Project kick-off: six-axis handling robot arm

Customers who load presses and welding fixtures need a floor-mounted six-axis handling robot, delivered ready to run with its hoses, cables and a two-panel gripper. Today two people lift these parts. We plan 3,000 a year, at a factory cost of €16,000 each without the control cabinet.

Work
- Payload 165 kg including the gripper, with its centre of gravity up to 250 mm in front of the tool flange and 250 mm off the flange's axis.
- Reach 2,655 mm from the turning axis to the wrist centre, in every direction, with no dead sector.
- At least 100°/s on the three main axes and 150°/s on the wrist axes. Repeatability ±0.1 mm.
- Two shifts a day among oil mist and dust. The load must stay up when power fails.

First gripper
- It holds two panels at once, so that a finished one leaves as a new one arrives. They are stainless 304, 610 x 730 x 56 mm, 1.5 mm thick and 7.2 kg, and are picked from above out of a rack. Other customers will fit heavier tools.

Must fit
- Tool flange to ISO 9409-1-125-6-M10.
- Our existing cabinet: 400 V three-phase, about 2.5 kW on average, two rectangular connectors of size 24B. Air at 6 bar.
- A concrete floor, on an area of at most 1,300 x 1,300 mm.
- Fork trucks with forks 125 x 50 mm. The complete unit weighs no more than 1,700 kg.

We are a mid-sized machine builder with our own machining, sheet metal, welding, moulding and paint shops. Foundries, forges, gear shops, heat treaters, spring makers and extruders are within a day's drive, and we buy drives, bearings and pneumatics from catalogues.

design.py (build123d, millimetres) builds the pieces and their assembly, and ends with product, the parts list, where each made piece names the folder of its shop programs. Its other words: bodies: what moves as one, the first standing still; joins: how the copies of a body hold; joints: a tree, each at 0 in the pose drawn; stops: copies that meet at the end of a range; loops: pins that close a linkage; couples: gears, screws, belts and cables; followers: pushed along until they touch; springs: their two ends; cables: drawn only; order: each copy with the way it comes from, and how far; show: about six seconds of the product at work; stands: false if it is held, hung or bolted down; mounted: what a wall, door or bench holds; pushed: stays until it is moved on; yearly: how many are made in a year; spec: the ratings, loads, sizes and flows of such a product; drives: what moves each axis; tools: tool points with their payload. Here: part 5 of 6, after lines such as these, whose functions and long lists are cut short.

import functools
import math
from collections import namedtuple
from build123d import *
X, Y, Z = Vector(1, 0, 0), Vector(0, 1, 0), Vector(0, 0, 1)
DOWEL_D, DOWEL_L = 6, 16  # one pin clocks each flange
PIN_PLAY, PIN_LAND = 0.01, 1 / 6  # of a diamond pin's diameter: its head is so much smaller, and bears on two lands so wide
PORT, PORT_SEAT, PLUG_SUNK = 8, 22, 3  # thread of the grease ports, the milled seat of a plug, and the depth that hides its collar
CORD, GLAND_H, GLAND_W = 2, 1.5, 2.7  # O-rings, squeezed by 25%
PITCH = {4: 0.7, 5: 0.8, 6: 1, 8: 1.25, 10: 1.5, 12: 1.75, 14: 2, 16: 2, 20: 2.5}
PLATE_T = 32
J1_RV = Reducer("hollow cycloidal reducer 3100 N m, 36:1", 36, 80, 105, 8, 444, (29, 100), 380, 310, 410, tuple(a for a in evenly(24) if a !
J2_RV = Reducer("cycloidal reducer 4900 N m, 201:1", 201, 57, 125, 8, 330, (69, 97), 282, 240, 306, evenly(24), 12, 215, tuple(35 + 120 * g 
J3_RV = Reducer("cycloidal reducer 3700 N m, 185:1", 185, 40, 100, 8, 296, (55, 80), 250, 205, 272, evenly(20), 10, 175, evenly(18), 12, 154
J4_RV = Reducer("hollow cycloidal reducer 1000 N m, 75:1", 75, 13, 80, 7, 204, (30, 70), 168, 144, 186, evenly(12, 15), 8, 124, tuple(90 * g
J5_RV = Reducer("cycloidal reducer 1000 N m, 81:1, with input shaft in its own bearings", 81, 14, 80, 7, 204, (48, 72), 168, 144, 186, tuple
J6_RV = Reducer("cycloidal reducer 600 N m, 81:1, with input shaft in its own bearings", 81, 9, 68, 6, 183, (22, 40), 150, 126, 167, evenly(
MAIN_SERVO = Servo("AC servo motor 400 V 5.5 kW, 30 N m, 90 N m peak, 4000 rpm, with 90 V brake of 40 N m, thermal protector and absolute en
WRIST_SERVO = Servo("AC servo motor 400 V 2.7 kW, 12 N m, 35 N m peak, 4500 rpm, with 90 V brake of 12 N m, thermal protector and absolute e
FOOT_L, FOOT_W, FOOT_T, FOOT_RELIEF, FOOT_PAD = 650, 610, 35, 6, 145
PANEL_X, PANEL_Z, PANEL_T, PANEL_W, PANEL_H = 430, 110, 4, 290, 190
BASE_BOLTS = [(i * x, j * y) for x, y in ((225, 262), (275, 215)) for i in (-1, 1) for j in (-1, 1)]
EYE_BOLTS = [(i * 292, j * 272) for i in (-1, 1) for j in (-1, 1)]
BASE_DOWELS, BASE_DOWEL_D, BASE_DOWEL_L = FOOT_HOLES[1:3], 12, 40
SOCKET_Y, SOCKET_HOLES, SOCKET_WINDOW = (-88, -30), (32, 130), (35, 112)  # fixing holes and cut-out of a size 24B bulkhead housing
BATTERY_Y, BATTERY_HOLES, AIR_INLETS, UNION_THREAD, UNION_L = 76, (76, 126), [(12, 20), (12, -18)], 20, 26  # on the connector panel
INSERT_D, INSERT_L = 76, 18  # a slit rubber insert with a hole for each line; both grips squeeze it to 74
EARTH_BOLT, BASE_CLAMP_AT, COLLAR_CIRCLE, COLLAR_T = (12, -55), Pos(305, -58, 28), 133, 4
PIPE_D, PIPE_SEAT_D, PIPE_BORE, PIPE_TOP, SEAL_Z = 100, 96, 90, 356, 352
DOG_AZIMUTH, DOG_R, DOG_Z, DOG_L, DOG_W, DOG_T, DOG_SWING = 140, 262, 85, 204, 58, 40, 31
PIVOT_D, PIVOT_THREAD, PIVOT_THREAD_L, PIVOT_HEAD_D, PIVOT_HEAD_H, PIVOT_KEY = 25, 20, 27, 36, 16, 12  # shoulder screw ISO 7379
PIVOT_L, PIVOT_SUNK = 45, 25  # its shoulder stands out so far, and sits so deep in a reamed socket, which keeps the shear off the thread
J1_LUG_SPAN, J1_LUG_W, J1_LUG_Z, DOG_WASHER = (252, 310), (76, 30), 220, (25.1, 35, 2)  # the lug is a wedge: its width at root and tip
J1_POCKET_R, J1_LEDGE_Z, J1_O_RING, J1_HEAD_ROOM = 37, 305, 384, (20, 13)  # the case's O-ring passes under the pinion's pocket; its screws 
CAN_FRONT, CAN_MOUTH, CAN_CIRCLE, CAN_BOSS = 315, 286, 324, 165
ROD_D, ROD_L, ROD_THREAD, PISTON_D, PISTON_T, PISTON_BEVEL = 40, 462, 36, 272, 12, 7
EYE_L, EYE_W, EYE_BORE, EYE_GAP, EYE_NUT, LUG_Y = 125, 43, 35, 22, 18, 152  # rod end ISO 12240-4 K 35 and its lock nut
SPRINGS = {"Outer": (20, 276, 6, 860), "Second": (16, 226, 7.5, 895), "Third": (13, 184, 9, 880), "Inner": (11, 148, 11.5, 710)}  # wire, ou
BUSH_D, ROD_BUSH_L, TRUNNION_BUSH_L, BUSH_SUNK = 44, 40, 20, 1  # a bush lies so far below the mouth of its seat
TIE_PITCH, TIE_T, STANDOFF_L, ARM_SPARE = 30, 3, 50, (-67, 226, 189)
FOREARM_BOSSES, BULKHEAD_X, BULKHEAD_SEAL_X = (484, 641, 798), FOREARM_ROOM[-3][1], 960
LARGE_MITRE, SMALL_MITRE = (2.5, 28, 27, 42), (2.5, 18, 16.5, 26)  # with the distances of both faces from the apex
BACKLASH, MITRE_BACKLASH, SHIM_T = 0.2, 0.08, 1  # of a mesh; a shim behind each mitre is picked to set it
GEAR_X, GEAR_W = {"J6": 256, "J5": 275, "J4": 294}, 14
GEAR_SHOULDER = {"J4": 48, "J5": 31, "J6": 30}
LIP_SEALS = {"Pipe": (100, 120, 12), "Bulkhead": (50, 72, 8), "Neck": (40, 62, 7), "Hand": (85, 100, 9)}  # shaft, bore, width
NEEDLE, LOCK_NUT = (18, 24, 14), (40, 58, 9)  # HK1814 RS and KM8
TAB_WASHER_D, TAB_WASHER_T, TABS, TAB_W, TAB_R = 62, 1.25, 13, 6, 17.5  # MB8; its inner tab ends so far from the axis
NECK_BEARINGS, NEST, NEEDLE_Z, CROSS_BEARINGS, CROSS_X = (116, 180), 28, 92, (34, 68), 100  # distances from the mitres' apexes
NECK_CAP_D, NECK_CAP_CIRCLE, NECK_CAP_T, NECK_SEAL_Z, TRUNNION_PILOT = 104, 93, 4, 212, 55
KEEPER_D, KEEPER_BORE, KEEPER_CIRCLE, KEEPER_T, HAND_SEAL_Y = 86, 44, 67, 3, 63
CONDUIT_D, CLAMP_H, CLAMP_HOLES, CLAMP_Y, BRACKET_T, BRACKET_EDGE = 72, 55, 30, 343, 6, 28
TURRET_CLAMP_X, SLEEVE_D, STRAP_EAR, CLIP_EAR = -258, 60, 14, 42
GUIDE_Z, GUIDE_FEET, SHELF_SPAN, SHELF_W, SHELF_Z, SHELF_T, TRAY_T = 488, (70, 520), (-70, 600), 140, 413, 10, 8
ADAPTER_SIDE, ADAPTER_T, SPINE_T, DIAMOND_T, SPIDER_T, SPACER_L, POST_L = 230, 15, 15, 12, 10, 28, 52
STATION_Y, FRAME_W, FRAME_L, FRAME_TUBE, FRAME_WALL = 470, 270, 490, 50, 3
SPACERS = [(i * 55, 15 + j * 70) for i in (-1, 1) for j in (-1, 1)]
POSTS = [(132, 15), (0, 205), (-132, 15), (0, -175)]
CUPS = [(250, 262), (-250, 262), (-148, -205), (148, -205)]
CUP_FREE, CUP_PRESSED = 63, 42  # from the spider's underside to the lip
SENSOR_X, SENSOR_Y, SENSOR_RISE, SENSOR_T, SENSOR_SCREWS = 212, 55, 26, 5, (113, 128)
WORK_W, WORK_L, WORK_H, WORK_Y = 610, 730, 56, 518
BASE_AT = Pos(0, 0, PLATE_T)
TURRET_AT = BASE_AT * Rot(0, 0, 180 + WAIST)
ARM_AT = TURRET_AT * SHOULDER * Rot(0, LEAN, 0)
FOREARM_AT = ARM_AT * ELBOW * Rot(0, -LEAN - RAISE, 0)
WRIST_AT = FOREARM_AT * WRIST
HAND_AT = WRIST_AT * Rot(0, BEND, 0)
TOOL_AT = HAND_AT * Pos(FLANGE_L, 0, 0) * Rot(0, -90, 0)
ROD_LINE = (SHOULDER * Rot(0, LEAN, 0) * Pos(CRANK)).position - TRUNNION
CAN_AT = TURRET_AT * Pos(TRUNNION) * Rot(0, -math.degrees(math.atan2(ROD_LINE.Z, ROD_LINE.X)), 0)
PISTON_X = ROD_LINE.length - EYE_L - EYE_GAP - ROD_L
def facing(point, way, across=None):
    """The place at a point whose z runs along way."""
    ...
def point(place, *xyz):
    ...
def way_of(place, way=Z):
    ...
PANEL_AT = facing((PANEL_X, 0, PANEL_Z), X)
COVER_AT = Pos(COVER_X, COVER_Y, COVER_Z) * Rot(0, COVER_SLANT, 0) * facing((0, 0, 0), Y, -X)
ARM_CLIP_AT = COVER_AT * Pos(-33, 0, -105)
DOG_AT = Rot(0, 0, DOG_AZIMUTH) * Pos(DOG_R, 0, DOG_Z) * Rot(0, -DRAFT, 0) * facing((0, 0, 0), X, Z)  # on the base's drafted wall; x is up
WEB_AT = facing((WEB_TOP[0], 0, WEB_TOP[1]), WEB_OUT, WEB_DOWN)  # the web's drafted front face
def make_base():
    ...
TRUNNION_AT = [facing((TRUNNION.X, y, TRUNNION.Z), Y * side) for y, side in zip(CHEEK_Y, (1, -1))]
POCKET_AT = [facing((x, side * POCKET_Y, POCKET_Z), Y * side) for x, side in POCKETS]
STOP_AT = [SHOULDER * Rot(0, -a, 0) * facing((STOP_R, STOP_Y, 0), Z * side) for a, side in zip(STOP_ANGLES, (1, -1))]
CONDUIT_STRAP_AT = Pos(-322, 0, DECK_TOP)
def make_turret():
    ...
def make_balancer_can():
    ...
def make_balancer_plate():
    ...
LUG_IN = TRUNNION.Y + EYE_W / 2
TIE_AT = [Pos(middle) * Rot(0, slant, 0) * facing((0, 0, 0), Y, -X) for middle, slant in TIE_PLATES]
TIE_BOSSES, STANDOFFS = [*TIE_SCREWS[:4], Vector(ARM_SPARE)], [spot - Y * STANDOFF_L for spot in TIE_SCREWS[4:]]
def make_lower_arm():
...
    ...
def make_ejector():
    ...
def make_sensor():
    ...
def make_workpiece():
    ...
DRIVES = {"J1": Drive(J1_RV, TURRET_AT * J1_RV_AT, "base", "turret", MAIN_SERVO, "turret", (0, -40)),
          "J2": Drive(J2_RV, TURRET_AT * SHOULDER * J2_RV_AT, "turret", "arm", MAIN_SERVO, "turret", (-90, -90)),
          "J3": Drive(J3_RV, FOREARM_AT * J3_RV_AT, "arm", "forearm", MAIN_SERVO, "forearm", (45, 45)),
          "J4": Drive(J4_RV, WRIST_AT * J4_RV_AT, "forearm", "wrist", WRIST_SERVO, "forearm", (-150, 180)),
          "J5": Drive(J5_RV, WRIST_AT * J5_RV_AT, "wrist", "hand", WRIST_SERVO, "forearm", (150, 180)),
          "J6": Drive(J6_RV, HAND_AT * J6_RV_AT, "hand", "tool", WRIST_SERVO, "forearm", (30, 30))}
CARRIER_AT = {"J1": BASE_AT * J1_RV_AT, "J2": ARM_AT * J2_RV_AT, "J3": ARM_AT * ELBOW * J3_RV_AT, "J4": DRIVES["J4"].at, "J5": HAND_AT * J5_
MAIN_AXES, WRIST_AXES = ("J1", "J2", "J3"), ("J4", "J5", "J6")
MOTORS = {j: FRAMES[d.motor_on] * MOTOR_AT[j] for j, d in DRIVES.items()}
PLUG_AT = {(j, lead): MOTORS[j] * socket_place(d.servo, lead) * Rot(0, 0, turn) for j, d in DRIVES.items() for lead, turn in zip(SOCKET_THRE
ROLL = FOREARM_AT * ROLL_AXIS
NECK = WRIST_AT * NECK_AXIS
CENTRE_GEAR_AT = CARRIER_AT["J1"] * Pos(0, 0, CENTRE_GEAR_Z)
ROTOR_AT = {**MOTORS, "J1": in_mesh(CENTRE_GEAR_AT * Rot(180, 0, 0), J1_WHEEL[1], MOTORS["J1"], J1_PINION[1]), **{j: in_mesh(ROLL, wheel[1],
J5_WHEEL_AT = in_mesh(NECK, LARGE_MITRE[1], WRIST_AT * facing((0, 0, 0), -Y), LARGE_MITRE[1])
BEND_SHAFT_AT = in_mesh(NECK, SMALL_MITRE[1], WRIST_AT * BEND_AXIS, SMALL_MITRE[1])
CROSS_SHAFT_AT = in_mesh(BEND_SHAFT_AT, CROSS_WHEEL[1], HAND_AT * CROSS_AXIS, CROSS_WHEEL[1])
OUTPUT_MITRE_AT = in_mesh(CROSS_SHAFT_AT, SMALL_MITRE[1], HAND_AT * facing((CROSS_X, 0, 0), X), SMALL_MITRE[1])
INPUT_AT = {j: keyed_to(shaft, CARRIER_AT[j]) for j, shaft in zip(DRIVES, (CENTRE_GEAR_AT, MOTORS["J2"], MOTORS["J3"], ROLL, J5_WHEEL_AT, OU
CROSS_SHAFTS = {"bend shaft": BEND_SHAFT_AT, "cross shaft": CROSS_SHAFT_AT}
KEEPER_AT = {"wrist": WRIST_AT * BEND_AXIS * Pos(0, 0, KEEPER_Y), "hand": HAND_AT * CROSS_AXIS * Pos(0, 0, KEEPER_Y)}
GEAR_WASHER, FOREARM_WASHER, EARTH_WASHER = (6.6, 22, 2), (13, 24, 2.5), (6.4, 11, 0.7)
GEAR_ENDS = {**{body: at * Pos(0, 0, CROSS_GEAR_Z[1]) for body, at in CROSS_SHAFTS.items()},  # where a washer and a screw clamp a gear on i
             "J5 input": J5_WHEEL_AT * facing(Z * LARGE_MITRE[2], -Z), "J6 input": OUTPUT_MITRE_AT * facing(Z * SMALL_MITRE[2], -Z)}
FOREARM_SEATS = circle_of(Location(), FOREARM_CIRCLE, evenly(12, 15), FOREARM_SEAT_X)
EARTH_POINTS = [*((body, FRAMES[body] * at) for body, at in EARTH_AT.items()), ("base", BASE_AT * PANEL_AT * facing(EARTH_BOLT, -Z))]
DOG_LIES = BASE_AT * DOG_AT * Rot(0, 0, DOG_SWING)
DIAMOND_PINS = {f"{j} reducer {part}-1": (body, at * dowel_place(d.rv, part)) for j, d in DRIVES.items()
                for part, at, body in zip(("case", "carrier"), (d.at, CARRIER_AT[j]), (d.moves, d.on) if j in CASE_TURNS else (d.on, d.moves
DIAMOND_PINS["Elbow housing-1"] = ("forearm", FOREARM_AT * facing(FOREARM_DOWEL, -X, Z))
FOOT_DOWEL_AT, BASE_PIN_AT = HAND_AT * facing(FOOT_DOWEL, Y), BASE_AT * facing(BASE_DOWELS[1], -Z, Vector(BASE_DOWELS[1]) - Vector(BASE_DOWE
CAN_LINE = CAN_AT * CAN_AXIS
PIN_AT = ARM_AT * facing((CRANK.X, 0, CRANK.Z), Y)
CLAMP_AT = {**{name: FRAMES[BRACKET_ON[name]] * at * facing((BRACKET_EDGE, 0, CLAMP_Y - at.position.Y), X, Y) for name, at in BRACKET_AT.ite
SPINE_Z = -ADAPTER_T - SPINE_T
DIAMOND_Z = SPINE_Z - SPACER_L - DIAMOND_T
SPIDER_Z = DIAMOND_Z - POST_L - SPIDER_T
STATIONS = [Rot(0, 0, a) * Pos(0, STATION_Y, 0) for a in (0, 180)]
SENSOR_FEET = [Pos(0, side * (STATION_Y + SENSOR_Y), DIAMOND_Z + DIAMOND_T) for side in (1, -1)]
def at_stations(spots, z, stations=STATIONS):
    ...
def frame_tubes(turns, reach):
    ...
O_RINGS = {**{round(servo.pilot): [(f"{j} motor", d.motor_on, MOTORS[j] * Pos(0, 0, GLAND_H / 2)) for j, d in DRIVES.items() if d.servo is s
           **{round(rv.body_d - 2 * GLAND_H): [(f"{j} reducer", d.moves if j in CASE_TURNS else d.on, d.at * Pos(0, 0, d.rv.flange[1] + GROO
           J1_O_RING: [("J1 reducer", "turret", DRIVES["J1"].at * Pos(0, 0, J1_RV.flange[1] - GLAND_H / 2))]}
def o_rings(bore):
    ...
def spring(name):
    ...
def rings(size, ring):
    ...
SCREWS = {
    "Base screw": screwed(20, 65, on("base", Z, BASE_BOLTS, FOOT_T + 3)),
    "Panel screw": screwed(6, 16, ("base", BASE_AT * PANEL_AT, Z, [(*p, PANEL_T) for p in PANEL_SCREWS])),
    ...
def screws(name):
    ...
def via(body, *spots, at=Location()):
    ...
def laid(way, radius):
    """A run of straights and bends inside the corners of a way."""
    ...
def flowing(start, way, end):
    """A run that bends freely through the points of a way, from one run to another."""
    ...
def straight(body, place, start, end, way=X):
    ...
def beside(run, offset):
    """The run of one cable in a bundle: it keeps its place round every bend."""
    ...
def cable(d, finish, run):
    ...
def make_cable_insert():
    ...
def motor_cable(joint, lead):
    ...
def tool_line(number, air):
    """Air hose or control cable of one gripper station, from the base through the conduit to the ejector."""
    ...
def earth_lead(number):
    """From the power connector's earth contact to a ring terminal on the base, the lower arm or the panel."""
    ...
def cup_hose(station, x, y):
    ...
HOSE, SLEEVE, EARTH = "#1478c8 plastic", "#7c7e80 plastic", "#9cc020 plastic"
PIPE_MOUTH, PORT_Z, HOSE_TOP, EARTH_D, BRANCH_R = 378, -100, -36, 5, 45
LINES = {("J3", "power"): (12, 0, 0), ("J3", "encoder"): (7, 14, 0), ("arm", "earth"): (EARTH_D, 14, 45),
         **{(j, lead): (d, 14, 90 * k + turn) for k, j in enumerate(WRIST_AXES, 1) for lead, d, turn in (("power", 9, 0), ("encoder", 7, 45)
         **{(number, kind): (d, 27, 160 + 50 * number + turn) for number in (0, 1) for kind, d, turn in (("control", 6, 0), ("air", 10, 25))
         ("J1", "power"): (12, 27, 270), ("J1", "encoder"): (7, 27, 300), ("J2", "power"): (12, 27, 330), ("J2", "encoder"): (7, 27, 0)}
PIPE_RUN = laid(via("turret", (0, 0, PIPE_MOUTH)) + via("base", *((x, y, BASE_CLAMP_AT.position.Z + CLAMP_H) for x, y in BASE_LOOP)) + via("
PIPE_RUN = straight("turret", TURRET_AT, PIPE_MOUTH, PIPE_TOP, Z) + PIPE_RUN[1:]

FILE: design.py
INSERT_AT = [TURRET_AT * Pos(0, 0, PIPE_MOUTH - INSERT_L),
             facing(point(BASE_AT * BASE_CLAMP_AT, INSERT_L / 2, 0, CLAMP_H), -X, beside(PIPE_RUN, way_of(TURRET_AT, X))[-1][1] - PIPE_RUN[-1][1])]
SHOULDER_RUN = laid(via("turret", (0, 0, PIPE_MOUTH), (0, 0, 452), (-30, 86, 428)), 54)[:-1]
ELBOW_SLEEVE = flowing([["forearm", point(FOREARM_AT, -128, 200, 142), way_of(FOREARM_AT, Vector(0.3, -0.5, 0.8).normalized())]], via("forearm", (-30, 170, 208), (70, 168, 222)),
                       straight("forearm", FOREARM_AT * ELBOW_CLIP_AT * CLIP_CENTRE, 14, -14, Y) + laid(via("forearm", (215, 166, 213), (235, 164, 208)), 0))
SHOULDER_SLACK = via("turret", (-36, 146, 402), (14, 196, 392), (78, 208, 398))  # the loop that J2 draws out as it leans forward
ARM_SLEEVE = flowing(SHOULDER_RUN[-1:], SHOULDER_SLACK + via("turret", (128, 236, 428), (170, 266, 546)) + via("arm", (-28, 268, 265), (6, 214, 400), (14, 150, 500)), straight("arm", ARM_AT * ARM_CLIP_AT * CLIP_CENTRE, -14, 14, Y))
ARM_SLEEVE = flowing(ARM_SLEEVE, via("arm", (52, 172, 760), (60, 234, 870), (5, 254, 1030), (-66, 246, 1155)), ELBOW_SLEEVE[:1])
FRONT_SLEEVE = flowing(ELBOW_SLEEVE[-1:], via("forearm", (312, 152, 165), (378, 70, 106), (345, -50, 55)), laid(via("forearm", (300, -135, 55), (270, -155, 55)), 0))[1:]
TRUNK = SHOULDER_RUN + ARM_SLEEVE[1:]
LANE_FRONT, LANE_REAR, LANE_Y = 209, -45, 88  # the wrist motors' cables run back between the side plate and the J6 motor
BRANCHES = {"J1": [], "J2": [(50, -40, 450), (120, -120, 490)], "J3": [(215, -172, 60)],
            "J4": [(LANE_FRONT, LANE_Y, 205), (LANE_REAR, LANE_Y, 224), (-135, -30, 215)], "J5": [(LANE_FRONT, LANE_Y, 218), (LANE_REAR, LANE_Y, 238), (-110, -40, 380)], "J6": [(LANE_FRONT, LANE_Y + 10, 232)]}
HOSE_WAYS = {True: (25, (135, 110, PORT_Z), (178, 160, HOSE_TOP)), False: (-25, (150, -45, PORT_Z), (190, -105, HOSE_TOP))}
TOOL_WAYS = ([(70, -200, PORT_Z)], [(-70, -240, PORT_Z)])
CONDUIT_SEATS = (0, 90, 180, 270)
SENSOR_TOP = DIAMOND_Z + DIAMOND_T + SENSOR_RISE + SENSOR_T + 40
SENSOR_WAY = [(SENSOR_X, SENSOR_Y, SENSOR_TOP), (SENSOR_X, SENSOR_Y, 51), (165, 175, 32), (150, 190, PORT_Z), (20, 120, PORT_Z), (20, EJECTOR_SIZE[1] / 2, PORT_Z)]

CONDUIT = straight("turret", TURRET_AT * CONDUIT_STRAP_AT * Pos(0, 0, CONDUIT_D / 2), 24, -24)
for free, held in ((via("turret", (-490, 36, 376), (-552, 150, 404), (-460, 296, 450)), straight("turret", CLAMP_AT["turret"] * Pos(0, 0, CLAMP_H), -22, 22)),
                   (via("turret", (-8, 350, 496), (118, 350, 558)) + via("arm", (-48, 350, 130)), straight("arm", CLAMP_AT["lower"] * Pos(0, 0, CLAMP_H), -22, 22)),
                   ([], straight("arm", CLAMP_AT["upper"] * Pos(0, 0, CLAMP_H), -22, 22)),
                   (via("arm", (94, 350, 930)) + via("forearm", (270, 315, 138), (370, 310, 273), (372, 310, 395), (262, 310, 474)), straight("forearm", CLAMP_AT["tray"] * Pos(0, 0, CLAMP_H), 22, -22)),
                   (via("forearm", (-335, 231, 485), (-455, 63, 485), (-370, -62, 485)), straight("forearm", FOREARM_AT * Pos(0, 0, GUIDE_Z), -10, 625))):
    CONDUIT = flowing(CONDUIT, free, held)
RING_WAY = via("forearm", (913, 0, 602), (1010, 15, 572), (1148, 40, 492)) + via("hand", (-160, 78, -12), (-57, 100, 122))
SWIVEL_RUN = straight("tool", TOOL_AT * OUTRIGGER_AT * SWIVEL_AT, 76, -10, Z)
CONDUIT = flowing(CONDUIT, via("forearm", (767, 0, 545)) + RING_WAY, SWIVEL_RUN)
WEAR_RINGS = [[[body, spot + way * s, way] for s in (-18, 18)] for body, spot, way in CONDUIT[-2 - len(RING_WAY):-2]]

CABLES = [cable(CONDUIT_D, "#26262e plastic", CONDUIT),
          *(cable(CONDUIT_D + 26, "#26262e plastic", ring) for ring in WEAR_RINGS),  # the conduit comes with its wear rings, which move with it
          cable(SLEEVE_D, SLEEVE, ARM_SLEEVE + ELBOW_SLEEVE[1:]),
          cable(70, SLEEVE, PIPE_RUN[1:3]),  # a greased braid keeps the twisting lines off the pipe
          cable(36, SLEEVE, ELBOW_SLEEVE[-1:] + FRONT_SLEEVE),
          *(motor_cable(joint, lead) for joint in DRIVES for lead in SOCKET_THREAD),
          cable(5, "black rubber", laid(via("base", *((y, 45, z) for y, z in ((BATTERY_Y, PANEL_T), (BATTERY_Y, -40), (SOCKET_Y[1], -40), (SOCKET_Y[1], PANEL_T))), at=PANEL_AT), 25)),
          *(earth_lead(number) for number in range(len(EARTH_POINTS))),
          *(tool_line(number, air) for number in (0, 1) for air in (False, True)),
          *(cup_hose(station, *cup) for station in STATIONS for cup in CUPS),
          *(cable(8, "white plastic", laid(via("tool", *((x, side * (STATION_Y + y), z) for x, y, z in SENSOR_WAY)), 36)) for side in (1, -1))]


if __name__ == "__main__":
    eye_bolt, pocket, buffer, trunnion_pin = make_eye_bolt_bolt(), make_fork_pocket(), make_buffer(), make_turned(TRUNNION_PIN, TRUNNION_CUTS)
    mitre_shaft, cross_gear, connector = make_mitre_shaft(J6_MITRE_SHAFT), make_cross_gear(), make_panel_unit(SOCKET_HOLES, 42, 92)
    frame_rail, frame_end, diamond, spider = make_frame_tube(FRAME_L), make_frame_tube(FRAME_W, FRAME_HOLES), make_sheet(DIAMOND_PLATE), make_sheet(SPIDER)
    spacer, post, stem, ejector, sensor, sensor_bracket = make_turned(GRIPPER_SPACER), make_turned(POST, POST_HOLE), make_cup_stem(), make_ejector(), make_sensor(), make_sheet(SENSOR_BRACKET)
    free_cup, pressed_cup, keeper, cross_spacer = make_cup(CUP_FREE), make_cup(CUP_PRESSED), make_sheet(KEEPER), make_turned(CROSS_SPACER)
    union, terminal, terminal_sleeve, tie_plate, standoff = make_air_union(), make_ring_terminal_terminal(), make_ring_terminal_sleeve(), make_sheet(TIE_PLATE), make_standoff()
    cable_insert = make_cable_insert()
    assembly = Compound(children=[
        Location() * make_sheet(FLOOR_PLATE),  # Floor plate-1
        *[Pos(p - Z * PLATE_T) * make_ring(0, 20, 90) for p in ANCHORS],  # Anchor stud
        *[Pos(p) * make_ring(21, 37, 3) for p in ANCHORS],  # Anchor washer
        *[Pos(p + Z * z) * make_nut(20, 30, 18) for z in (3, 21) for p in ANCHORS],  # Anchor nut
        BASE_AT * make_base(),  # Base-1
        BASE_AT * Pos(*BASE_DOWELS[0], -BASE_DOWEL_L / 2) * make_ring(0, BASE_DOWEL_D, BASE_DOWEL_L),  # Base dowel-1
        BASE_PIN_AT * make_diamond_pin(BASE_DOWEL_D, BASE_DOWEL_L),  # Base diamond pin-1
        *[at * make_diamond_pin(DOWEL_D, DOWEL_L) for _, at in DIAMOND_PINS.values()],  # Diamond pin
        FOOT_DOWEL_AT * Pos(0, 0, -DOWEL_L / 2) * make_ring(0, DOWEL_D, DOWEL_L),  # Dowel-1
        DOG_LIES * Pos(0, 0, (PIVOT_L - DOG_T) / 2) * make_sheet(STOP_DOG),  # Stop dog-1
        BASE_AT * DOG_AT * make_shoulder_screw(),  # Dog pivot-1
        *[BASE_AT * DOG_AT * Pos(0, 0, z) * make_ring(*DOG_WASHER) for z in (0, PIVOT_L - DOG_WASHER[2])],  # Dog washer
        *[BASE_AT * Pos(*p, FOOT_T) * make_ring(21, 37, 3) for p in BASE_BOLTS],  # Base washer
        *[BASE_AT * Pos(*p, FOOT_T) * Rot(0, 0, 90) * eye_bolt for p in EYE_BOLTS],  # Eye bolt
        BASE_AT * make_turned(CABLE_PIPE),  # Cable pipe-1
        BASE_AT * PANEL_AT * make_sheet(CONNECTOR_PANEL),  # Connector panel-1
        *[BASE_AT * PANEL_AT * Pos(y, 0, PANEL_T) * connector for y in SOCKET_Y],  # Base connector
        BASE_AT * PANEL_AT * Pos(BATTERY_Y, 0, PANEL_T) * make_panel_unit(BATTERY_HOLES, 84, 72),  # Battery box-1
        *[BASE_AT * PANEL_AT * Pos(*p, PANEL_T) * union for p in AIR_INLETS],  # Air union
        *[BASE_AT * PANEL_AT * facing(p, -Z) * make_nut(UNION_THREAD, 24, 5) for p in AIR_INLETS],  # Union nut
        *[at * make_ring(*EARTH_WASHER) for _, at in EARTH_POINTS],  # Earth washer
        *[at * Pos(0, 0, EARTH_WASHER[2]) * terminal for _, at in EARTH_POINTS],  # Earth terminal
        *[at * Pos(0, 0, EARTH_WASHER[2]) * terminal_sleeve for _, at in EARTH_POINTS],  # Earth sleeve
        TURRET_AT * make_turret(),  # Turret-1
        TURRET_AT * facing((0, 0, SEAL_Z), -Z) * make_lip_seal("Pipe"),  # Pipe seal-1
        CENTRE_GEAR_AT * make_centre_gear(),  # Centre gear-1
        CENTRE_GEAR_AT * Pos(0, 0, CENTRE_GEAR_HUB) * make_circlip(),  # Circlip-1
        BASE_AT * BASE_CLAMP_AT * make_conduit_clamp(),  # Base clamp-1
        BASE_AT * PANEL_AT * Pos(*EARTH_BOLT, PANEL_T) * make_locking_nut(6),  # Earth nut-1
        TURRET_AT * Pos(0, 0, SEAL_Z) * make_cable_collar(),  # Cable collar-1
        *[at * cable_insert for at in INSERT_AT],  # Cable insert
        *[at * make_harness_clip() for at in (ARM_AT * ARM_CLIP_AT, FOREARM_AT * ELBOW_CLIP_AT)],  # Harness clip
        FOREARM_AT * ELBOW_CLIP_AT * facing(Z * -SIDE_PLATE_T, -Z) * make_locking_nut(8),  # Clip nut-1
        TURRET_AT * CONDUIT_STRAP_AT * make_strap(CONDUIT_D),  # Conduit strap-1
        *[TURRET_AT * at * pocket for at in POCKET_AT],  # Fork pocket
        *[frame * at * buffer for frame, places in ((TURRET_AT, STOP_AT), (FOREARM_AT, ELBOW_STOP_AT)) for at in places],  # Stop buffer
        *[TURRET_AT * at * Pos(0, 0, 2) * trunnion_pin for at in TRUNNION_AT],  # Trunnion pin
        CAN_AT * make_balancer_can(),  # Balancer can-1
        CAN_LINE * Pos(0, 0, CAN_FRONT) * make_balancer_plate(),  # Balancer plate-1
        *[CAN_AT * facing(way * (CAN_BOSS - BUSH_SUNK - TRUNNION_BUSH_L), way) * make_ring(40, BUSH_D + 0.06, TRUNNION_BUSH_L) for way in (Y, -Y)],  # Trunnion bush
        CAN_LINE * Pos(0, 0, CAN_FRONT) * make_turned(ROD_GUIDE),  # Rod guide-1
        *[CAN_LINE * Pos(0, 0, CAN_FRONT + z) * make_ring(ROD_D, BUSH_D + 0.06, ROD_BUSH_L) for z in ROD_BUSH_Z],  # Rod bush
        CAN_LINE * Pos(0, 0, PISTON_X) * make_turned(PISTON),  # Piston-1
        CAN_LINE * Pos(0, 0, PISTON_X) * make_turned(BALANCER_ROD, ROD_CENTRE),  # Balancer rod-1
        spring("Outer"),  # Outer spring-1
        spring("Second"),  # Second spring-1
        spring("Third"),  # Third spring-1
        spring("Inner"),  # Inner spring-1
        CAN_LINE * Pos(0, 0, ROD_LINE.length - EYE_L - EYE_NUT) * make_nut(ROD_THREAD, 55, EYE_NUT),  # Rod nut-1
        CAN_AT * Pos(ROD_LINE.length, 0, 0) * make_rod_end(),  # Rod end-1
        PIN_AT * Pos(0, 0, LUG_IN - EYE_W) * make_ring(EYE_BORE, 47, EYE_W),  # Rod end ball-1
        PIN_AT * make_turned(BALANCER_PIN),  # Balancer pin-1
        PIN_AT * Pos(0, 0, LUG_Y) * make_ring(21, 60, 4),  # Pin washer-1
        PIN_AT * Pos(0, 0, LUG_Y + 4) * make_locking_nut(20),  # Pin nut-1
        ARM_AT * make_lower_arm(),  # Lower arm-1
        ARM_AT * COVER_AT * make_sheet(ARM_COVER),  # Arm cover-1
        *[ARM_AT * at * tie_plate for at in TIE_AT],  # Tie plate
        *[ARM_AT * facing(spot, Y) * standoff for spot in STANDOFFS],  # Standoff
        FOREARM_AT * make_elbow_housing(),  # Elbow housing-1
        FOREARM_AT * WEB_AT * make_sheet(GUARD),  # Motor guard-1
        FOREARM_AT * SIDE_PLATE_AT * make_sheet(SIDE_PLATE),  # Side plate-1
        FOREARM_AT * make_forearm(),  # Forearm-1
        *[ROLL * Pos(p) * make_ring(*FOREARM_WASHER) for p in FOREARM_SEATS],  # Forearm washer
        ROLL * Pos(0, 0, BULKHEAD_SEAL_X) * make_lip_seal("Bulkhead"),  # Bulkhead seal-1
        ROTOR_AT["J1"] * make_pinion(PINIONS["J1"]),  # J1 pinion-1
        ROTOR_AT["J4"] * make_pinion(PINIONS["J4"]),  # J4 pinion-1
        ROLL * Pos(0, 0, GEAR_X["J4"]) * make_tube_gear("J4"),  # J4 gear-1
        ROLL * Pos(0, 0, GEAR_X["J4"] + GEAR_SHOULDER["J4"]) * make_drive_tube("J4"),  # J4 tube-1
        ROTOR_AT["J5"] * make_pinion(PINIONS["J5"]),  # J5 pinion-1
        ROLL * Pos(0, 0, GEAR_X["J5"]) * make_tube_gear("J5"),  # J5 gear-1
        ROLL * Pos(0, 0, GEAR_X["J5"] + GEAR_SHOULDER["J5"]) * make_drive_tube("J5"),  # J5 tube-1
        ROTOR_AT["J6"] * make_pinion(PINIONS["J6"]),  # J6 pinion-1
        ROLL * Pos(0, 0, GEAR_X["J6"]) * make_tube_gear("J6"),  # J6 gear-1
        ROLL * Pos(0, 0, GEAR_X["J6"] + GEAR_SHOULDER["J6"]) * make_drive_tube("J6"),  # J6 tube-1
        WRIST_AT * make_wrist_housing(),  # Wrist housing-1
        NECK * make_turned(NECK_CAP, NECK_CAP_HOLES),  # Neck cap-1
        NECK * Pos(0, 0, NECK_SEAL_Z) * make_lip_seal("Neck"),  # Neck seal-1
        NECK * make_mitre_shaft(J5_MITRE_PINION),  # J5 mitre pinion-1
        NECK * Pos(0, 0, NECK_BEARINGS[0] - SHIM_T) * make_ring(40.06, 50, SHIM_T),  # Pinion shim-1
        NECK * Pos(0, 0, NECK_SPACER_Z) * make_turned(INNER_SPACER),  # Inner spacer-1
        NECK * Pos(0, 0, NECK_SPACER_Z) * make_turned(OUTER_SPACER),  # Outer spacer-1
        NECK * Pos(0, 0, NEEDLE_Z) * make_ring(NEEDLE[0] + 0.04, NEEDLE[1] + 0.03, NEEDLE[2]),  # Needle bearing-1
        NECK * Pos(0, 0, NECK_END) * make_tab_washer(),  # Tab washer-1
        NECK * Pos(0, 0, NECK_END + TAB_WASHER_T) * make_lock_nut(),  # Lock nut-1
        NECK * make_mitre_shaft(J6_MITRE_PINION),  # J6 mitre pinion-1
        J5_WHEEL_AT * make_mitre_wheel(LARGE_MITRE),  # J5 mitre wheel-1
        WRIST_AT * BEND_AXIS * make_turned(WRIST_TRUNNION, WRIST_TRUNNION_HOLES),  # Wrist trunnion-1
        *[at * mitre_shaft for at in CROSS_SHAFTS.values()],  # J6 mitre shaft
        *[at * Pos(0, 0, z - SHIM_T) * make_ring(20.06, 28, SHIM_T) for at, z in ((BEND_SHAFT_AT, CROSS_BEARINGS[0]), (CROSS_SHAFT_AT, CROSS_BEARINGS[0]), (NECK, NEST))],  # Shaft shim
        HAND_AT * make_hand_housing(),  # Hand housing-1

        HAND_AT * BEND_AXIS * Pos(0, 0, HAND_SEAL_Y) * make_lip_seal("Hand"),  # Hand seal-1
        HAND_AT * make_fork_cheek(),  # Fork cheek-1
        HAND_AT * CASE_COVER_AT * make_sheet(CASE_COVER),  # Gear cover-1
        *[at * keeper for at in KEEPER_AT.values()],  # Bearing keeper
        *[at * cross_gear for at in CROSS_SHAFTS.values()],  # Cross gear
        *[at * make_ring(*GEAR_WASHER) for at in GEAR_ENDS.values()],  # Gear washer
        *[at * Pos(0, 0, CROSS_SPACER_Z) * cross_spacer for at in CROSS_SHAFTS.values()],  # Cross spacer
        OUTPUT_MITRE_AT * make_mitre_wheel(SMALL_MITRE),  # Output mitre-1
        *[at * Pos(0, 0, mitre[3]) * make_ring(17.06, 24, SHIM_T) for at, mitre in ((J5_WHEEL_AT, LARGE_MITRE), (OUTPUT_MITRE_AT, SMALL_MITRE))],  # Wheel shim
        TOOL_AT * make_turned(TOOL_FLANGE, TOOL_JIG + TOOL_CUTS),  # Tool flange-1
        DRIVES["J1"].at * make_reducer_case(J1_RV),  # J1 reducer case-1
        CARRIER_AT["J1"] * make_reducer_carrier(J1_RV),  # J1 reducer carrier-1
        INPUT_AT["J1"] * make_reducer_input(J1_RV),  # J1 reducer input-1
        *crankshafts(CARRIER_AT["J1"], J1_RV),  # J1 reducer crankshaft
        *cycloid_discs(CARRIER_AT["J1"], J1_RV),  # J1 reducer disc
        *main_bearings(DRIVES["J1"].at, J1_RV),  # J1 reducer main bearing
        DRIVES["J1"].at * make_reducer_seal(J1_RV),  # J1 reducer seal-1
        DRIVES["J2"].at * make_reducer_case(J2_RV),  # J2 reducer case-1
        CARRIER_AT["J2"] * make_reducer_carrier(J2_RV),  # J2 reducer carrier-1
        INPUT_AT["J2"] * make_reducer_input(J2_RV),  # J2 reducer input-1
        *crankshafts(CARRIER_AT["J2"], J2_RV),  # J2 reducer crankshaft
        *cycloid_discs(CARRIER_AT["J2"], J2_RV),  # J2 reducer disc
        *main_bearings(DRIVES["J2"].at, J2_RV),  # J2 reducer main bearing
        DRIVES["J2"].at * make_reducer_seal(J2_RV),  # J2 reducer seal-1
        DRIVES["J3"].at * make_reducer_case(J3_RV),  # J3 reducer case-1
        CARRIER_AT["J3"] * make_reducer_carrier(J3_RV),  # J3 reducer carrier-1
        INPUT_AT["J3"] * make_reducer_input(J3_RV),  # J3 reducer input-1
        *crankshafts(CARRIER_AT["J3"], J3_RV),  # J3 reducer crankshaft
        *cycloid_discs(CARRIER_AT["J3"], J3_RV),  # J3 reducer disc
        *main_bearings(DRIVES["J3"].at, J3_RV),  # J3 reducer main bearing
        DRIVES["J3"].at * make_reducer_seal(J3_RV),  # J3 reducer seal-1
        DRIVES["J4"].at * make_reducer_case(J4_RV),  # J4 reducer case-1
        CARRIER_AT["J4"] * make_reducer_carrier(J4_RV),  # J4 reducer carrier-1
        INPUT_AT["J4"] * make_reducer_input(J4_RV),  # J4 reducer input-1
        *crankshafts(CARRIER_AT["J4"], J4_RV),  # J4 reducer crankshaft
        *cycloid_discs(CARRIER_AT["J4"], J4_RV),  # J4 reducer disc
        *main_bearings(DRIVES["J4"].at, J4_RV),  # J4 reducer main bearing
        DRIVES["J4"].at * make_reducer_seal(J4_RV),  # J4 reducer seal-1
        DRIVES["J5"].at * make_reducer_case(J5_RV),  # J5 reducer case-1
        CARRIER_AT["J5"] * make_reducer_carrier(J5_RV),  # J5 reducer carrier-1
        INPUT_AT["J5"] * make_reducer_input(J5_RV),  # J5 reducer input-1
        *crankshafts(CARRIER_AT["J5"], J5_RV),  # J5 reducer crankshaft
        *cycloid_discs(CARRIER_AT["J5"], J5_RV),  # J5 reducer disc
        *main_bearings(DRIVES["J5"].at, J5_RV),  # J5 reducer main bearing
        *input_bearings(CARRIER_AT["J5"], J5_RV),  # J5 reducer input bearing
        DRIVES["J5"].at * make_reducer_seal(J5_RV),  # J5 reducer seal-1
        DRIVES["J6"].at * make_reducer_case(J6_RV),  # J6 reducer case-1
        CARRIER_AT["J6"] * make_reducer_carrier(J6_RV),  # J6 reducer carrier-1
        INPUT_AT["J6"] * make_reducer_input(J6_RV),  # J6 reducer input-1
        *crankshafts(CARRIER_AT["J6"], J6_RV),  # J6 reducer crankshaft
        *cycloid_discs(CARRIER_AT["J6"], J6_RV),  # J6 reducer disc
        *main_bearings(DRIVES["J6"].at, J6_RV),  # J6 reducer main bearing
        *input_bearings(CARRIER_AT["J6"], J6_RV),  # J6 reducer input bearing
        DRIVES["J6"].at * make_reducer_seal(J6_RV),  # J6 reducer seal-1
        *[MOTORS[j] * make_motor_frame(MAIN_SERVO) for j in MAIN_AXES],  # Main motor frame
        *[MOTORS[j] * make_motor_stator(MAIN_SERVO) for j in MAIN_AXES],  # Main motor stator
        *[ROTOR_AT[j] * make_motor_rotor(MAIN_SERVO) for j in MAIN_AXES],  # Main motor rotor
        *[MOTORS[j] * make_motor_brake(MAIN_SERVO) for j in MAIN_AXES],  # Main motor brake
        *[MOTORS[j] * make_encoder_board(MAIN_SERVO) for j in MAIN_AXES],  # Main motor encoder board
        *[MOTORS[j] * make_encoder_cap(MAIN_SERVO) for j in MAIN_AXES],  # Main motor encoder cap
        *[MOTORS[j] * make_motor_frame(WRIST_SERVO) for j in WRIST_AXES],  # Wrist motor frame
        *[MOTORS[j] * make_motor_stator(WRIST_SERVO) for j in WRIST_AXES],  # Wrist motor stator
        *[ROTOR_AT[j] * make_motor_rotor(WRIST_SERVO) for j in WRIST_AXES],  # Wrist motor rotor
        *[MOTORS[j] * make_motor_brake(WRIST_SERVO) for j in WRIST_AXES],  # Wrist motor brake
        *[MOTORS[j] * make_encoder_board(WRIST_SERVO) for j in WRIST_AXES],  # Wrist motor encoder board
        *[MOTORS[j] * make_encoder_cap(WRIST_SERVO) for j in WRIST_AXES],  # Wrist motor encoder cap
        *rings("6002", "outer"),  # Bearing 6002 outer ring
        *rings("6002", "inner"),  # Bearing 6002 inner ring
        *rings("6904", "outer"),  # Bearing 6904 outer ring
        *rings("6904", "inner"),  # Bearing 6904 inner ring
        *rings("6907", "outer"),  # Bearing 6907 outer ring
        *rings("6907", "inner"),  # Bearing 6907 inner ring
        *rings("6010", "outer"),  # Bearing 6010 outer ring
        *rings("6010", "inner"),  # Bearing 6010 inner ring
        *rings("6208", "outer"),  # Bearing 6208 outer ring
        *rings("6208", "inner"),  # Bearing 6208 inner ring
        *rings("6004", "outer"),  # Bearing 6004 outer ring
        *rings("6004", "inner"),  # Bearing 6004 inner ring
        *rings("6204", "outer"),  # Bearing 6204 outer ring
        *rings("6204", "inner"),  # Bearing 6204 inner ring
        *rings("6304", "outer"),  # Bearing 6304 outer ring
        *rings("6304", "inner"),  # Bearing 6304 inner ring
        *rings("6816", "outer"),  # Bearing 6816 outer ring
        *rings("6816", "inner"),  # Bearing 6816 inner ring
        *o_rings(114),  # O-ring 114
        *o_rings(110),  # O-ring 110
        *o_rings(J1_O_RING),  # O-ring 384
        *o_rings(279),  # O-ring 279
        *o_rings(247),  # O-ring 247
        *o_rings(165),  # O-ring 165
        *o_rings(147),  # O-ring 147
        *[PLUG_AT[j, "power"] * make_plug("power") for j in DRIVES],  # Power plug
        *[PLUG_AT[j, "encoder"] * make_plug("encoder") for j in DRIVES],  # Encoder plug
        ARM_AT * BRACKET_AT["lower"] * make_sheet(BRACKETS["lower"]),  # Lower bracket-1
        ARM_AT * BRACKET_AT["upper"] * make_sheet(BRACKETS["upper"]),  # Upper bracket-1
        TURRET_AT * BRACKET_AT["turret"] * make_sheet(BRACKETS["turret"]),  # Turret bracket-1
        *[at * make_conduit_clamp() for at in CLAMP_AT.values()],  # Conduit clamp
        FOREARM_AT * SADDLE_AT * make_sheet(SADDLE),  # Saddle-1
        FOREARM_AT * Pos(0, 0, SHELF_Z) * make_sheet(SHELF),  # Shelf-1
        *[FOREARM_AT * facing(p - Z * (SHELF_T + BRACKET_T), -Z) * make_locking_nut(8) for p in SHELF_SCREWS],  # Shelf nut
        FOREARM_AT * Pos(0, 0, SHELF_Z + SHELF_T) * make_sheet(TRAY_PLATE),  # Tray-1
        FOREARM_AT * Pos(0, 0, GUIDE_Z) * make_retract_unit(),  # Retract unit-1
        TOOL_AT * OUTRIGGER_AT * make_sheet(OUTRIGGER),  # Outrigger-1
        TOOL_AT * OUTRIGGER_AT * make_hand_clamp(),  # Hand clamp-1
        TOOL_AT * OUTRIGGER_AT * SWIVEL_AT * make_swivel_sleeve(),  # Swivel sleeve-1
        TOOL_AT * Pos(TOOL_DOWEL + Z * (10 - TOOL_DOWEL_L)) * make_ring(0, 10, TOOL_DOWEL_L),  # Tool dowel-1
        TOOL_AT * make_turned(CENTRING_SPIGOT),  # Centring spigot-1
        TOOL_AT * Pos(0, 0, -ADAPTER_T) * make_sheet(ADAPTER),  # Adapter plate-1
        TOOL_AT * Pos(0, 0, SPINE_Z) * make_sheet(SPINE_PLATE),  # Spine plate-1
        *[at * frame_rail for at in frame_tubes((90, 270), FRAME_W)],  # Frame rail
        *[at * frame_end for at in frame_tubes((0, 180), FRAME_L)],  # Frame end
        *[at * spacer for at in at_stations(SPACERS, SPINE_Z - SPACER_L)],  # Gripper spacer
        *[at * diamond for at in at_stations([(0, 0)], DIAMOND_Z)],  # Station plate
        *[at * post for at in at_stations(POSTS, DIAMOND_Z - POST_L)],  # Post
        *[at * make_locking_nut(12) for at in at_stations(POSTS, DIAMOND_Z + DIAMOND_T)],  # Post nut
        *[at * spider for at in at_stations([(0, 0)], SPIDER_Z)],  # Spider
        *[at * stem for at in at_stations(CUPS, SPIDER_Z)],  # Cup stem
        *[at * make_nut(14, 21, 7) for at in at_stations(CUPS, SPIDER_Z + SPIDER_T)],  # Stem nut
        *[at * pressed_cup for at in at_stations(CUPS, SPIDER_Z, STATIONS[:1])],  # Gripping cup
        *[at * free_cup for at in at_stations(CUPS, SPIDER_Z, STATIONS[1:])],  # Free cup
        *[at * ejector for at in at_stations([(0, 0)], SPIDER_Z + SPIDER_T)],  # Ejector
        *[TOOL_AT * at * sensor_bracket for at in SENSOR_FEET],  # Sensor bracket
        *[TOOL_AT * at * Pos(SENSOR_X, 0, SENSOR_RISE + SENSOR_T) * sensor for at in SENSOR_FEET],  # Sensor
        *[TOOL_AT * at * Pos(SENSOR_X, 0, SENSOR_RISE - 4) * make_nut(18, 24, 4) for at in SENSOR_FEET],  # Sensor nut
        TOOL_AT * Pos(0, WORK_Y, SPIDER_Z - CUP_PRESSED) * make_workpiece(),  # Dished panel-1
        *screws("Base screw"),  # Base screw
        *screws("Panel screw"),  # Panel screw
        *screws("Socket screw"),  # Socket screw
        *screws("J1 carrier screw"),  # J1 carrier screw
        *screws("J1 case screw"),  # J1 case screw
        *screws("J2 case screw"),  # J2 case screw
        *screws("J2 carrier screw"),  # J2 carrier screw
        *screws("J3 case screw"),  # J3 case screw
        *screws("J3 carrier screw"),  # J3 carrier screw
        *screws("J4 case screw"),  # J4 case screw
        *screws("J4 carrier screw"),  # J4 carrier screw
        *screws("J5 case screw"),  # J5 case screw
        *screws("J5 carrier screw"),  # J5 carrier screw
        *screws("Fork screw"),  # Fork screw
        *screws("J6 case screw"),  # J6 case screw
        *screws("J6 carrier screw"),  # J6 carrier screw
        *screws("Main motor screw"),  # Main motor screw
        *screws("Wrist motor screw"),  # Wrist motor screw
        *screws("J1 draw bolt"),  # J1 draw bolt
        *screws("J2 draw bolt"),  # J2 draw bolt
        *screws("J3 draw bolt"),  # J3 draw bolt
        *screws("Wrist draw bolt"),  # Wrist draw bolt
        *screws("Pocket screw"),  # Pocket screw
        *screws("Trunnion screw"),  # Trunnion screw
        *screws("Strap screw"),  # Strap screw
        *screws("Clip bolt"),  # Clip bolt
        *screws("Collar screw"),  # Collar screw
        *screws("Base clamp screw"),  # Base clamp screw
        *screws("Earth bolt"),  # Earth bolt
        *screws("Earth screw"),  # Earth screw
        *screws("Tie screw"),  # Tie screw
        *screws("Blanking screw"),  # Blanking screw
        *screws("Cheek screw"),  # Cheek screw
        *screws("Floor screw"),  # Floor screw
        *screws("Can screw"),  # Can screw
        *screws("Forearm screw"),  # Forearm screw
        *screws("Cover screw"),  # Cover screw
        *screws("Gear cover screw"),  # Gear cover screw
        *screws("Neck cap screw"),  # Neck cap screw
        *screws("Wrist trunnion screw"),  # Wrist trunnion screw
        *screws("Case keeper screw"),  # Case keeper screw
        *screws("Gear screw"),  # Gear screw
        *screws("Grease plug"),  # Grease plug
        *screws("Bracket bolt"),  # Bracket bolt
        *screws("Clamp screw"),  # Clamp screw
        *screws("Tray clamp screw"),  # Tray clamp screw
        *screws("Saddle screw"),  # Saddle screw
        *screws("Shelf screw"),  # Shelf screw
        *screws("Tray screw"),  # Tray screw
        *screws("Guide screw"),  # Guide screw
        *screws("Tool screw"),  # Tool screw
        *screws("Adapter screw"),  # Adapter screw
        *screws("Outrigger screw"),  # Outrigger screw
        *screws("Hand clamp screw"),  # Hand clamp screw
        *screws("Frame screw"),  # Frame screw
        *screws("Spacer screw"),  # Spacer screw
        *screws("Post screw"),  # Post screw
        *screws("Ejector screw"),  # Ejector screw
        *screws("Sensor screw"),  # Sensor screw
    ])


# ======== the product
def copies(name, count=None, first=1):
    return [f"{name}-{k}" for k in range(first, first + (count or len(SCREWS[name].seats)))]


def ones(*names):
    return [f"{name}-1" for name in names]


def thread(male, d, pitch, start, end):
    return {"male": male, "d": d, "pitch": pitch, "from": Vector(start), "to": Vector(end)}


def threads_of(cut):
    return [thread(False, cut.d, PITCH[cut.d], spot, Vector(spot) - cut.way * cut.depth) for spot in cut.spots if cut.kind == "tap"]


def bought(name, material, finish, grams, **more):
    return {"bought": name, "material": material, "finish": finish, "grams": round(grams, 1), **more}


YELLOW, BLACK, RED, GREY = "#f2cc0c paint", "#202024 paint", "#c0201a paint", "#4a4a4c paint"
MADE = [("ductile iron", GREY, ["Base"]),  # its ears take the blow of the J1 stop
        ("ductile iron", YELLOW, ["Turret", "Balancer can", "Balancer plate", "Lower arm", "Elbow housing", "Wrist housing", "Hand housing", "Fork cheek"]),
        ("aluminium A356", YELLOW, ["Forearm"]),  # heat-treated to T6 at the foundry; its flange screws bear on hardened washers
        ("case-hardening steel 16MnCr5", "steel", ["Centre gear", "J1 pinion", "J4 pinion", "J5 pinion", "J6 pinion", "J4 gear", "J5 gear", "J6 gear", "J5 mitre pinion", "J5 mitre wheel", "J6 mitre pinion", "J6 mitre shaft", "Output mitre", "Cross gear"]),
        ("alloy steel 42CrMo4", "steel", ["J4 tube", "J5 tube", "J6 tube"]),
        ("alloy steel 42CrMo4", "blackened steel", ["Trunnion pin", "Balancer pin"]),
        ("steel C45", "blackened steel", ["Tool flange", "Piston", "Rod guide", "Inner spacer", "Outer spacer", "Cross spacer", "Cable pipe", "Centring spigot", "Neck cap", "Wrist trunnion"]),
        ("structural steel S355", "zinc steel", ["Stop dog"]),
        ("mild steel S235", "blackened steel", ["Bearing keeper"]),
        ("steel C45", "chrome", ["Balancer rod"]),
        ("spring steel", "blackened steel", [f"{name} spring" for name in SPRINGS]),
        ("mild steel S235", "#d6d8c4 paint", ["Floor plate"]),
        ("mild steel S235", GREY, ["Connector panel"]),
        ("mild steel S235", YELLOW, ["Arm cover", "Motor guard", "Side plate", "Tie plate", "Gear cover", "Frame rail", "Frame end", "Sensor bracket"]),
        ("mild steel S235", BLACK, ["Fork pocket", "Lower bracket", "Upper bracket", "Turret bracket", "Saddle", "Shelf", "Tray", "Outrigger"]),
        ("mild steel S235", RED, ["Spine plate", "Station plate"]),
        ("mild steel S235", "zinc steel", ["Post", "Gripper spacer"]),
        ("aluminium 6061-T6", "anodised aluminium", ["Adapter plate"]),
        ("aluminium 6061-T6", BLACK, ["Spider"])]
PIECES = {name: {"folder": name.lower().replace(" ", "_"), "material": material, "finish": finish} for material, finish, names in MADE for name in names}
PIECES["Balancer rod"]["threads"] = [thread(True, ROD_THREAD, 2, Z * (ROD_L + 3), Z * (ROD_L + ROD_END_THREAD))]
CUP, ROD_END, SWIVEL = "bellows suction cup 60 mm, nitrile, on a bulkhead stem M14 with push-in socket", "rod end ISO 12240-4 K 35, female M36x2", "ball-joint conduit clamp NW70"
PIECES |= {
    "Anchor stud": bought("chemical anchor stud M20, drawn above the floor", "steel", "zinc steel", 220, threads=[thread(True, 20, 2.5, Z * 0, Z * 90)]),  # it goes on 170 into the concrete
    "Anchor washer": {"bought": "ISO7089 M20"}, "Anchor nut": {"bought": "ISO4032 M20"}, "Base washer": {"bought": "ISO7089 M20", "finish": "blackened steel"},
    **{f"{name} nut": {"bought": f"ISO7040 M{d}"} for name, d in (("Pin", 20), ("Post", 12), ("Shelf", 8), ("Clip", 8), ("Earth", 6))},
    **{f"O-ring {bore}": {"bought": f"ORING {bore}x{CORD}"} for bore in O_RINGS},
    "Rod nut": bought("thin lock nut DIN439 M36x2", "steel", "zinc steel", 220, threads=[thread(False, ROD_THREAD, 2, Z * 0, Z * EYE_NUT)]),
    "Needle bearing": bought("sealed drawn cup needle bearing HK1814 RS, 18 x 24 x 14", "bearing steel", "ground steel", 14),  # the cup is oversize until it is pressed in; cup and needles are one ring
    "Stem nut": {"bought": "ISO4035 M14"}, "Tool dowel": {"bought": f"ISO2338 10x{TOOL_DOWEL_L}"}, "Dowel": {"bought": f"ISO2338 {DOWEL_D}x{DOWEL_L}"}, "Base dowel": {"bought": f"ISO2338 {BASE_DOWEL_D}x{BASE_DOWEL_L}"},
    **{name: bought(f"hardened diamond locating pin {d} p6 x {length}, head {d * (1 - PIN_PLAY):.2f}", "steel", "ground steel", grams)
       for name, d, length, grams in (("Diamond pin", DOWEL_D, DOWEL_L, 2.8), ("Base diamond pin", BASE_DOWEL_D, BASE_DOWEL_L, 28))},
    "Forearm washer": {"bought": "ISO7089 M12", "finish": "blackened steel"},  # 300 HV
    **{f"{name} shim": bought(f"shim ring {size} x 1, steel, DIN 988", "steel", "steel", grams) for name, size, grams in (("Pinion", "40 x 50", 6), ("Shaft", "20 x 28", 2), ("Wheel", "17 x 24", 2))},
    "Dog pivot": bought(f"shoulder screw {PIVOT_D} x {PIVOT_L + PIVOT_SUNK}, M{PIVOT_THREAD}, ISO 7379, 12.9", "alloy steel", "blackened steel", 450, threads=[thread(True, PIVOT_THREAD, PITCH[PIVOT_THREAD], Z * (-PIVOT_SUNK - PIVOT_THREAD_L), Z * -PIVOT_SUNK)]),
    "Dog washer": bought("hardened support ring DIN 988 S 25 x 35 x 2", "steel", "steel", 7),
    "Standoff": bought("hexagon standoff M6 x 50, male and female", "steel", "zinc steel", 33, threads=[thread(True, 6, 1, Z * -9, Z * 0), thread(False, 6, 1, Z * STANDOFF_L, Z * (STANDOFF_L - 12))]),
    "Air union": bought("push-in bulkhead union M20x1 for 10 mm air hose, 10 bar", "brass", "nickel", 60, threads=[thread(True, UNION_THREAD, 1, Z * -UNION_L, Z * 0)]),
    "Union nut": bought("hex lock nut M20x1", "brass", "nickel", 8, threads=[thread(False, UNION_THREAD, 1, Z * 0, Z * 5)]),
    "Earth washer": bought("toothed lock washer DIN 6797 A 6.4", "spring steel", "zinc steel", 0.3),
    "Earth terminal": bought("crimp ring terminal M6, yellow, 4-6 mm2", "copper, tinned", "tin", 1.87), "Earth sleeve": bought("crimp ring terminal M6, yellow, 4-6 mm2", "pvc", "yellow plastic", 0.19),
    "Pin washer": bought("large washer ISO7093 M20, 60 x 4", "steel", "zinc steel", 78),
    "Gear washer": bought("extra large washer ISO7094 M6, 22 x 2", "steel", "zinc steel", 5),
    "Circlip": bought("flat wire circlip SW 120, 3.4 x 2.5", "spring steel", "blackened steel", 25, flexible=True),
    "Cable insert": bought(f"slit multi-hole cable insert {INSERT_D} x {INSERT_L}, for {len(LINES)} lines of 5 to 12 mm", "rubber NBR", "black rubber", 80),
    "Base clamp": bought("hinged cable clamp, bore 74, for a slit insert", "PA6-GF30", "black plastic", 230, threads=threads_of(CLAMP_THREADS)),
    "Cable collar": bought("split flanged cable gland, bore 74, for a slit insert", "PA6-GF30", "black plastic", 150),
    "Harness clip": bought("rubber-lined P-clip, 60 mm", "steel", "zinc steel", 70),
    "Conduit strap": bought("rubber-lined two-hole cable clamp, 72 mm", "steel", "zinc steel", 130),
    "Tab washer": bought("tab washer MB8, DIN 5406, 40 x 62 x 1.25", "steel", "steel", 12),
    "Lock nut": bought("bearing lock nut KM8, M40x1.5", "steel", "steel", 85, threads=[thread(False, LOCK_NUT[0], 1.5, Z * 0, Z * LOCK_NUT[2])]),
    "Eye bolt": bought("eye bolt DIN580 M20, 1200 kg, steel C15E, zinc-plated", "forged steel C15E", "zinc steel", 419, threads=[thread(True, 20, 2.5, Z * -30, Z * 0)]),
    "Base connector": bought("heavy-duty rectangular connector size 24B with hood, 500 V 40 A", "aluminium", "grey paint", 650),
    "Battery box": bought("battery box with 4 D cells, 6 V, and a 1 A fuse, for the encoders", "ABS", "black plastic", 750),
    **{f"{name} seal": bought(f"rotary shaft seal {shaft} x {bore} x {w}, type A, nbr", "rubber", "black rubber", 0.0017 * (bore ** 2 - shaft ** 2) * w) for name, (shaft, bore, w) in LIP_SEALS.items()},
    "Stop buffer": bought("polyurethane stop pad 42 x 34 x 10, 95 Shore A, with stud M8", "polyurethane rubber", "black rubber", 35, threads=[thread(True, 8, 1.25, Z * -14, Z * 0)]),
    "Trunnion bush": bought("wrapped composite bush 40 x 44 x 20", "bronze", "bronze", 40),
    "Rod bush": bought("wrapped composite bush 40 x 44 x 40", "bronze", "bronze", 80),
    "Rod end": bought(ROD_END, "steel", "zinc steel", 1350, threads=[thread(False, ROD_THREAD, 2, X * (4 - EYE_L), X * (56 - EYE_L))]),
    "Rod end ball": bought(ROD_END, "bearing steel", "ground steel", 250),
    "Conduit clamp": bought("hinged conduit clamp NW70 with sliding insert", "PA6-GF30", "black plastic", 210, threads=threads_of(CLAMP_THREADS)),
    "Retract unit": bought("dress pack retract unit NW70 with return spring", "PA6", "#26262e plastic", 4200, threads=threads_of(GUIDE_THREADS)),
    "Hand clamp": bought(SWIVEL, "aluminium", "aluminium", 650, threads=threads_of(HAND_CLAMP_THREADS)),
    "Swivel sleeve": bought(SWIVEL, "PA6", "black plastic", 230),
    "Cup stem": bought(CUP, "brass", "nickel", 120, threads=[thread(True, 14, 2, Z * 0, Z * 26)]),
    "Gripping cup": bought(CUP, "rubber NBR", "black rubber", 25), "Free cup": bought(CUP, "rubber NBR", "black rubber", 25),
    "Ejector": bought("vacuum ejector with 24 V supply valve, open without current, 24 V blow-off valve, closed without current, check valve and vacuum switch, four outlets", "aluminium", "aluminium", 480),
    "Sensor": bought("photoelectric proximity sensor M18, 24 V", "brass", "nickel", 90, threads=[thread(True, 18, 1, Z * -52, Z * 0)]),
    "Sensor nut": bought("hex lock nut M18x1", "brass", "nickel", 8, threads=[thread(False, 18, 1, Z * 0, Z * 4)]),
    "Dished panel": bought("pressed panel that the robot handles", "stainless steel 304", "stainless steel", 7200, prop=True),
    **{f"{lead.title()} plug": bought(f"keyed angle plug M{d}, {lead}", "zinc", "black plastic", 4 * d, threads=[thread(False, d, 1, Z * 0, Z * 11)]) for lead, d in SOCKET_THREAD.items()},
    **{name: {"bought": f"{s.standard} M{s.d}x{s.length}", "finish": "zinc steel" if s.standard == "ISO4017" or name.startswith("Earth") else "blackened steel"} for name, s in SCREWS.items()},
    "Grease plug": bought("screw plug M8 with collar, captive seal and hexagon socket", "steel", "blackened steel", 6, threads=[thread(True, PORT, PITCH[PORT], Z * -8, Z * 0)])}

COILS = [f"{name} spring-1" for name in SPRINGS]

BODIES = {
    "base": [],
    "stop dog": ones("Stop dog"),
    "turret": [*ones("Turret", "Pipe seal", "Turret bracket", "Cable collar", "Cable insert", "Conduit strap"), *copies("Fork pocket", 4), *copies("Stop buffer", 2), *copies("Trunnion pin", 2), "Conduit clamp-3"],
    "arm": [*ones("Lower arm", "Arm cover", "Balancer pin", "Pin washer", "Pin nut", "Rod end ball", "Lower bracket", "Upper bracket", "Harness clip"), *copies("Conduit clamp", 2),
            *copies("Tie plate", 3), *copies("Standoff", 2), "Earth washer-2", "Earth terminal-2", "Earth sleeve-2"],
    "forearm": [*ones("Elbow housing", "Forearm", "Motor guard", "Side plate", "Saddle", "Shelf", "Tray", "Retract unit", "Clip nut", "Bulkhead seal"), "Conduit clamp-4", "Harness clip-2",
                *copies("Shelf nut", 4), *copies("Stop buffer", 2, 3), *copies("Forearm washer", 12)],
    "wrist": ones("Wrist housing", "Neck cap", "Neck seal", "Outer spacer", "Wrist trunnion", "Bearing keeper"),
    "hand": [*ones("Hand housing", "Fork cheek", "Hand seal", "Gear cover"), "Bearing keeper-2"],
    "tool": [*ones("Tool flange", "Tool dowel", "Centring spigot", "Adapter plate", "Spine plate", "Outrigger", "Hand clamp", "Swivel sleeve", "Dished panel"),
             *(c for count, names in ((2, ("Station plate", "Spider", "Ejector", "Sensor bracket", "Sensor", "Sensor nut")), (4, ("Frame rail", "Frame end", "Gripping cup", "Free cup")), (8, ("Gripper spacer", "Post", "Post nut", "Cup stem", "Stem nut")))
               for name in names for c in copies(name, count))],
    "can": [*ones("Balancer can", "Balancer plate", "Rod guide"), *copies("Rod bush", 2), *COILS, *copies("Trunnion bush", 2)],  # the springs swing with the can, and their rear ends follow the piston
    "rod": ones("Balancer rod", "Piston", "Rod end", "Rod nut"),
    "J1 input": ones("Centre gear", "Circlip"), "J4 input": ones("J4 gear", "J4 tube"),
    "J5 input": ["J5 mitre wheel-1", "Wheel shim-1", "Gear washer-3"], "J6 input": ["Output mitre-1", "Wheel shim-2", "Gear washer-4"],
    "J5 shaft": ones("J5 gear", "J5 tube", "J5 mitre pinion", "Pinion shim", "Inner spacer", "Tab washer", "Lock nut", "Needle bearing"),
    "J6 shaft": [*ones("J6 gear", "J6 tube", "J6 mitre pinion"), "Shaft shim-3"],
    **{body: [f"{name}-{k}" for name in ("J6 mitre shaft", "Shaft shim", "Cross spacer", "Cross gear", "Gear washer")] for k, body in enumerate(CROSS_SHAFTS, 1)},
    **{f"{j} rotor": ones(f"{j} pinion") if j in PINIONS else [] for j in DRIVES}}
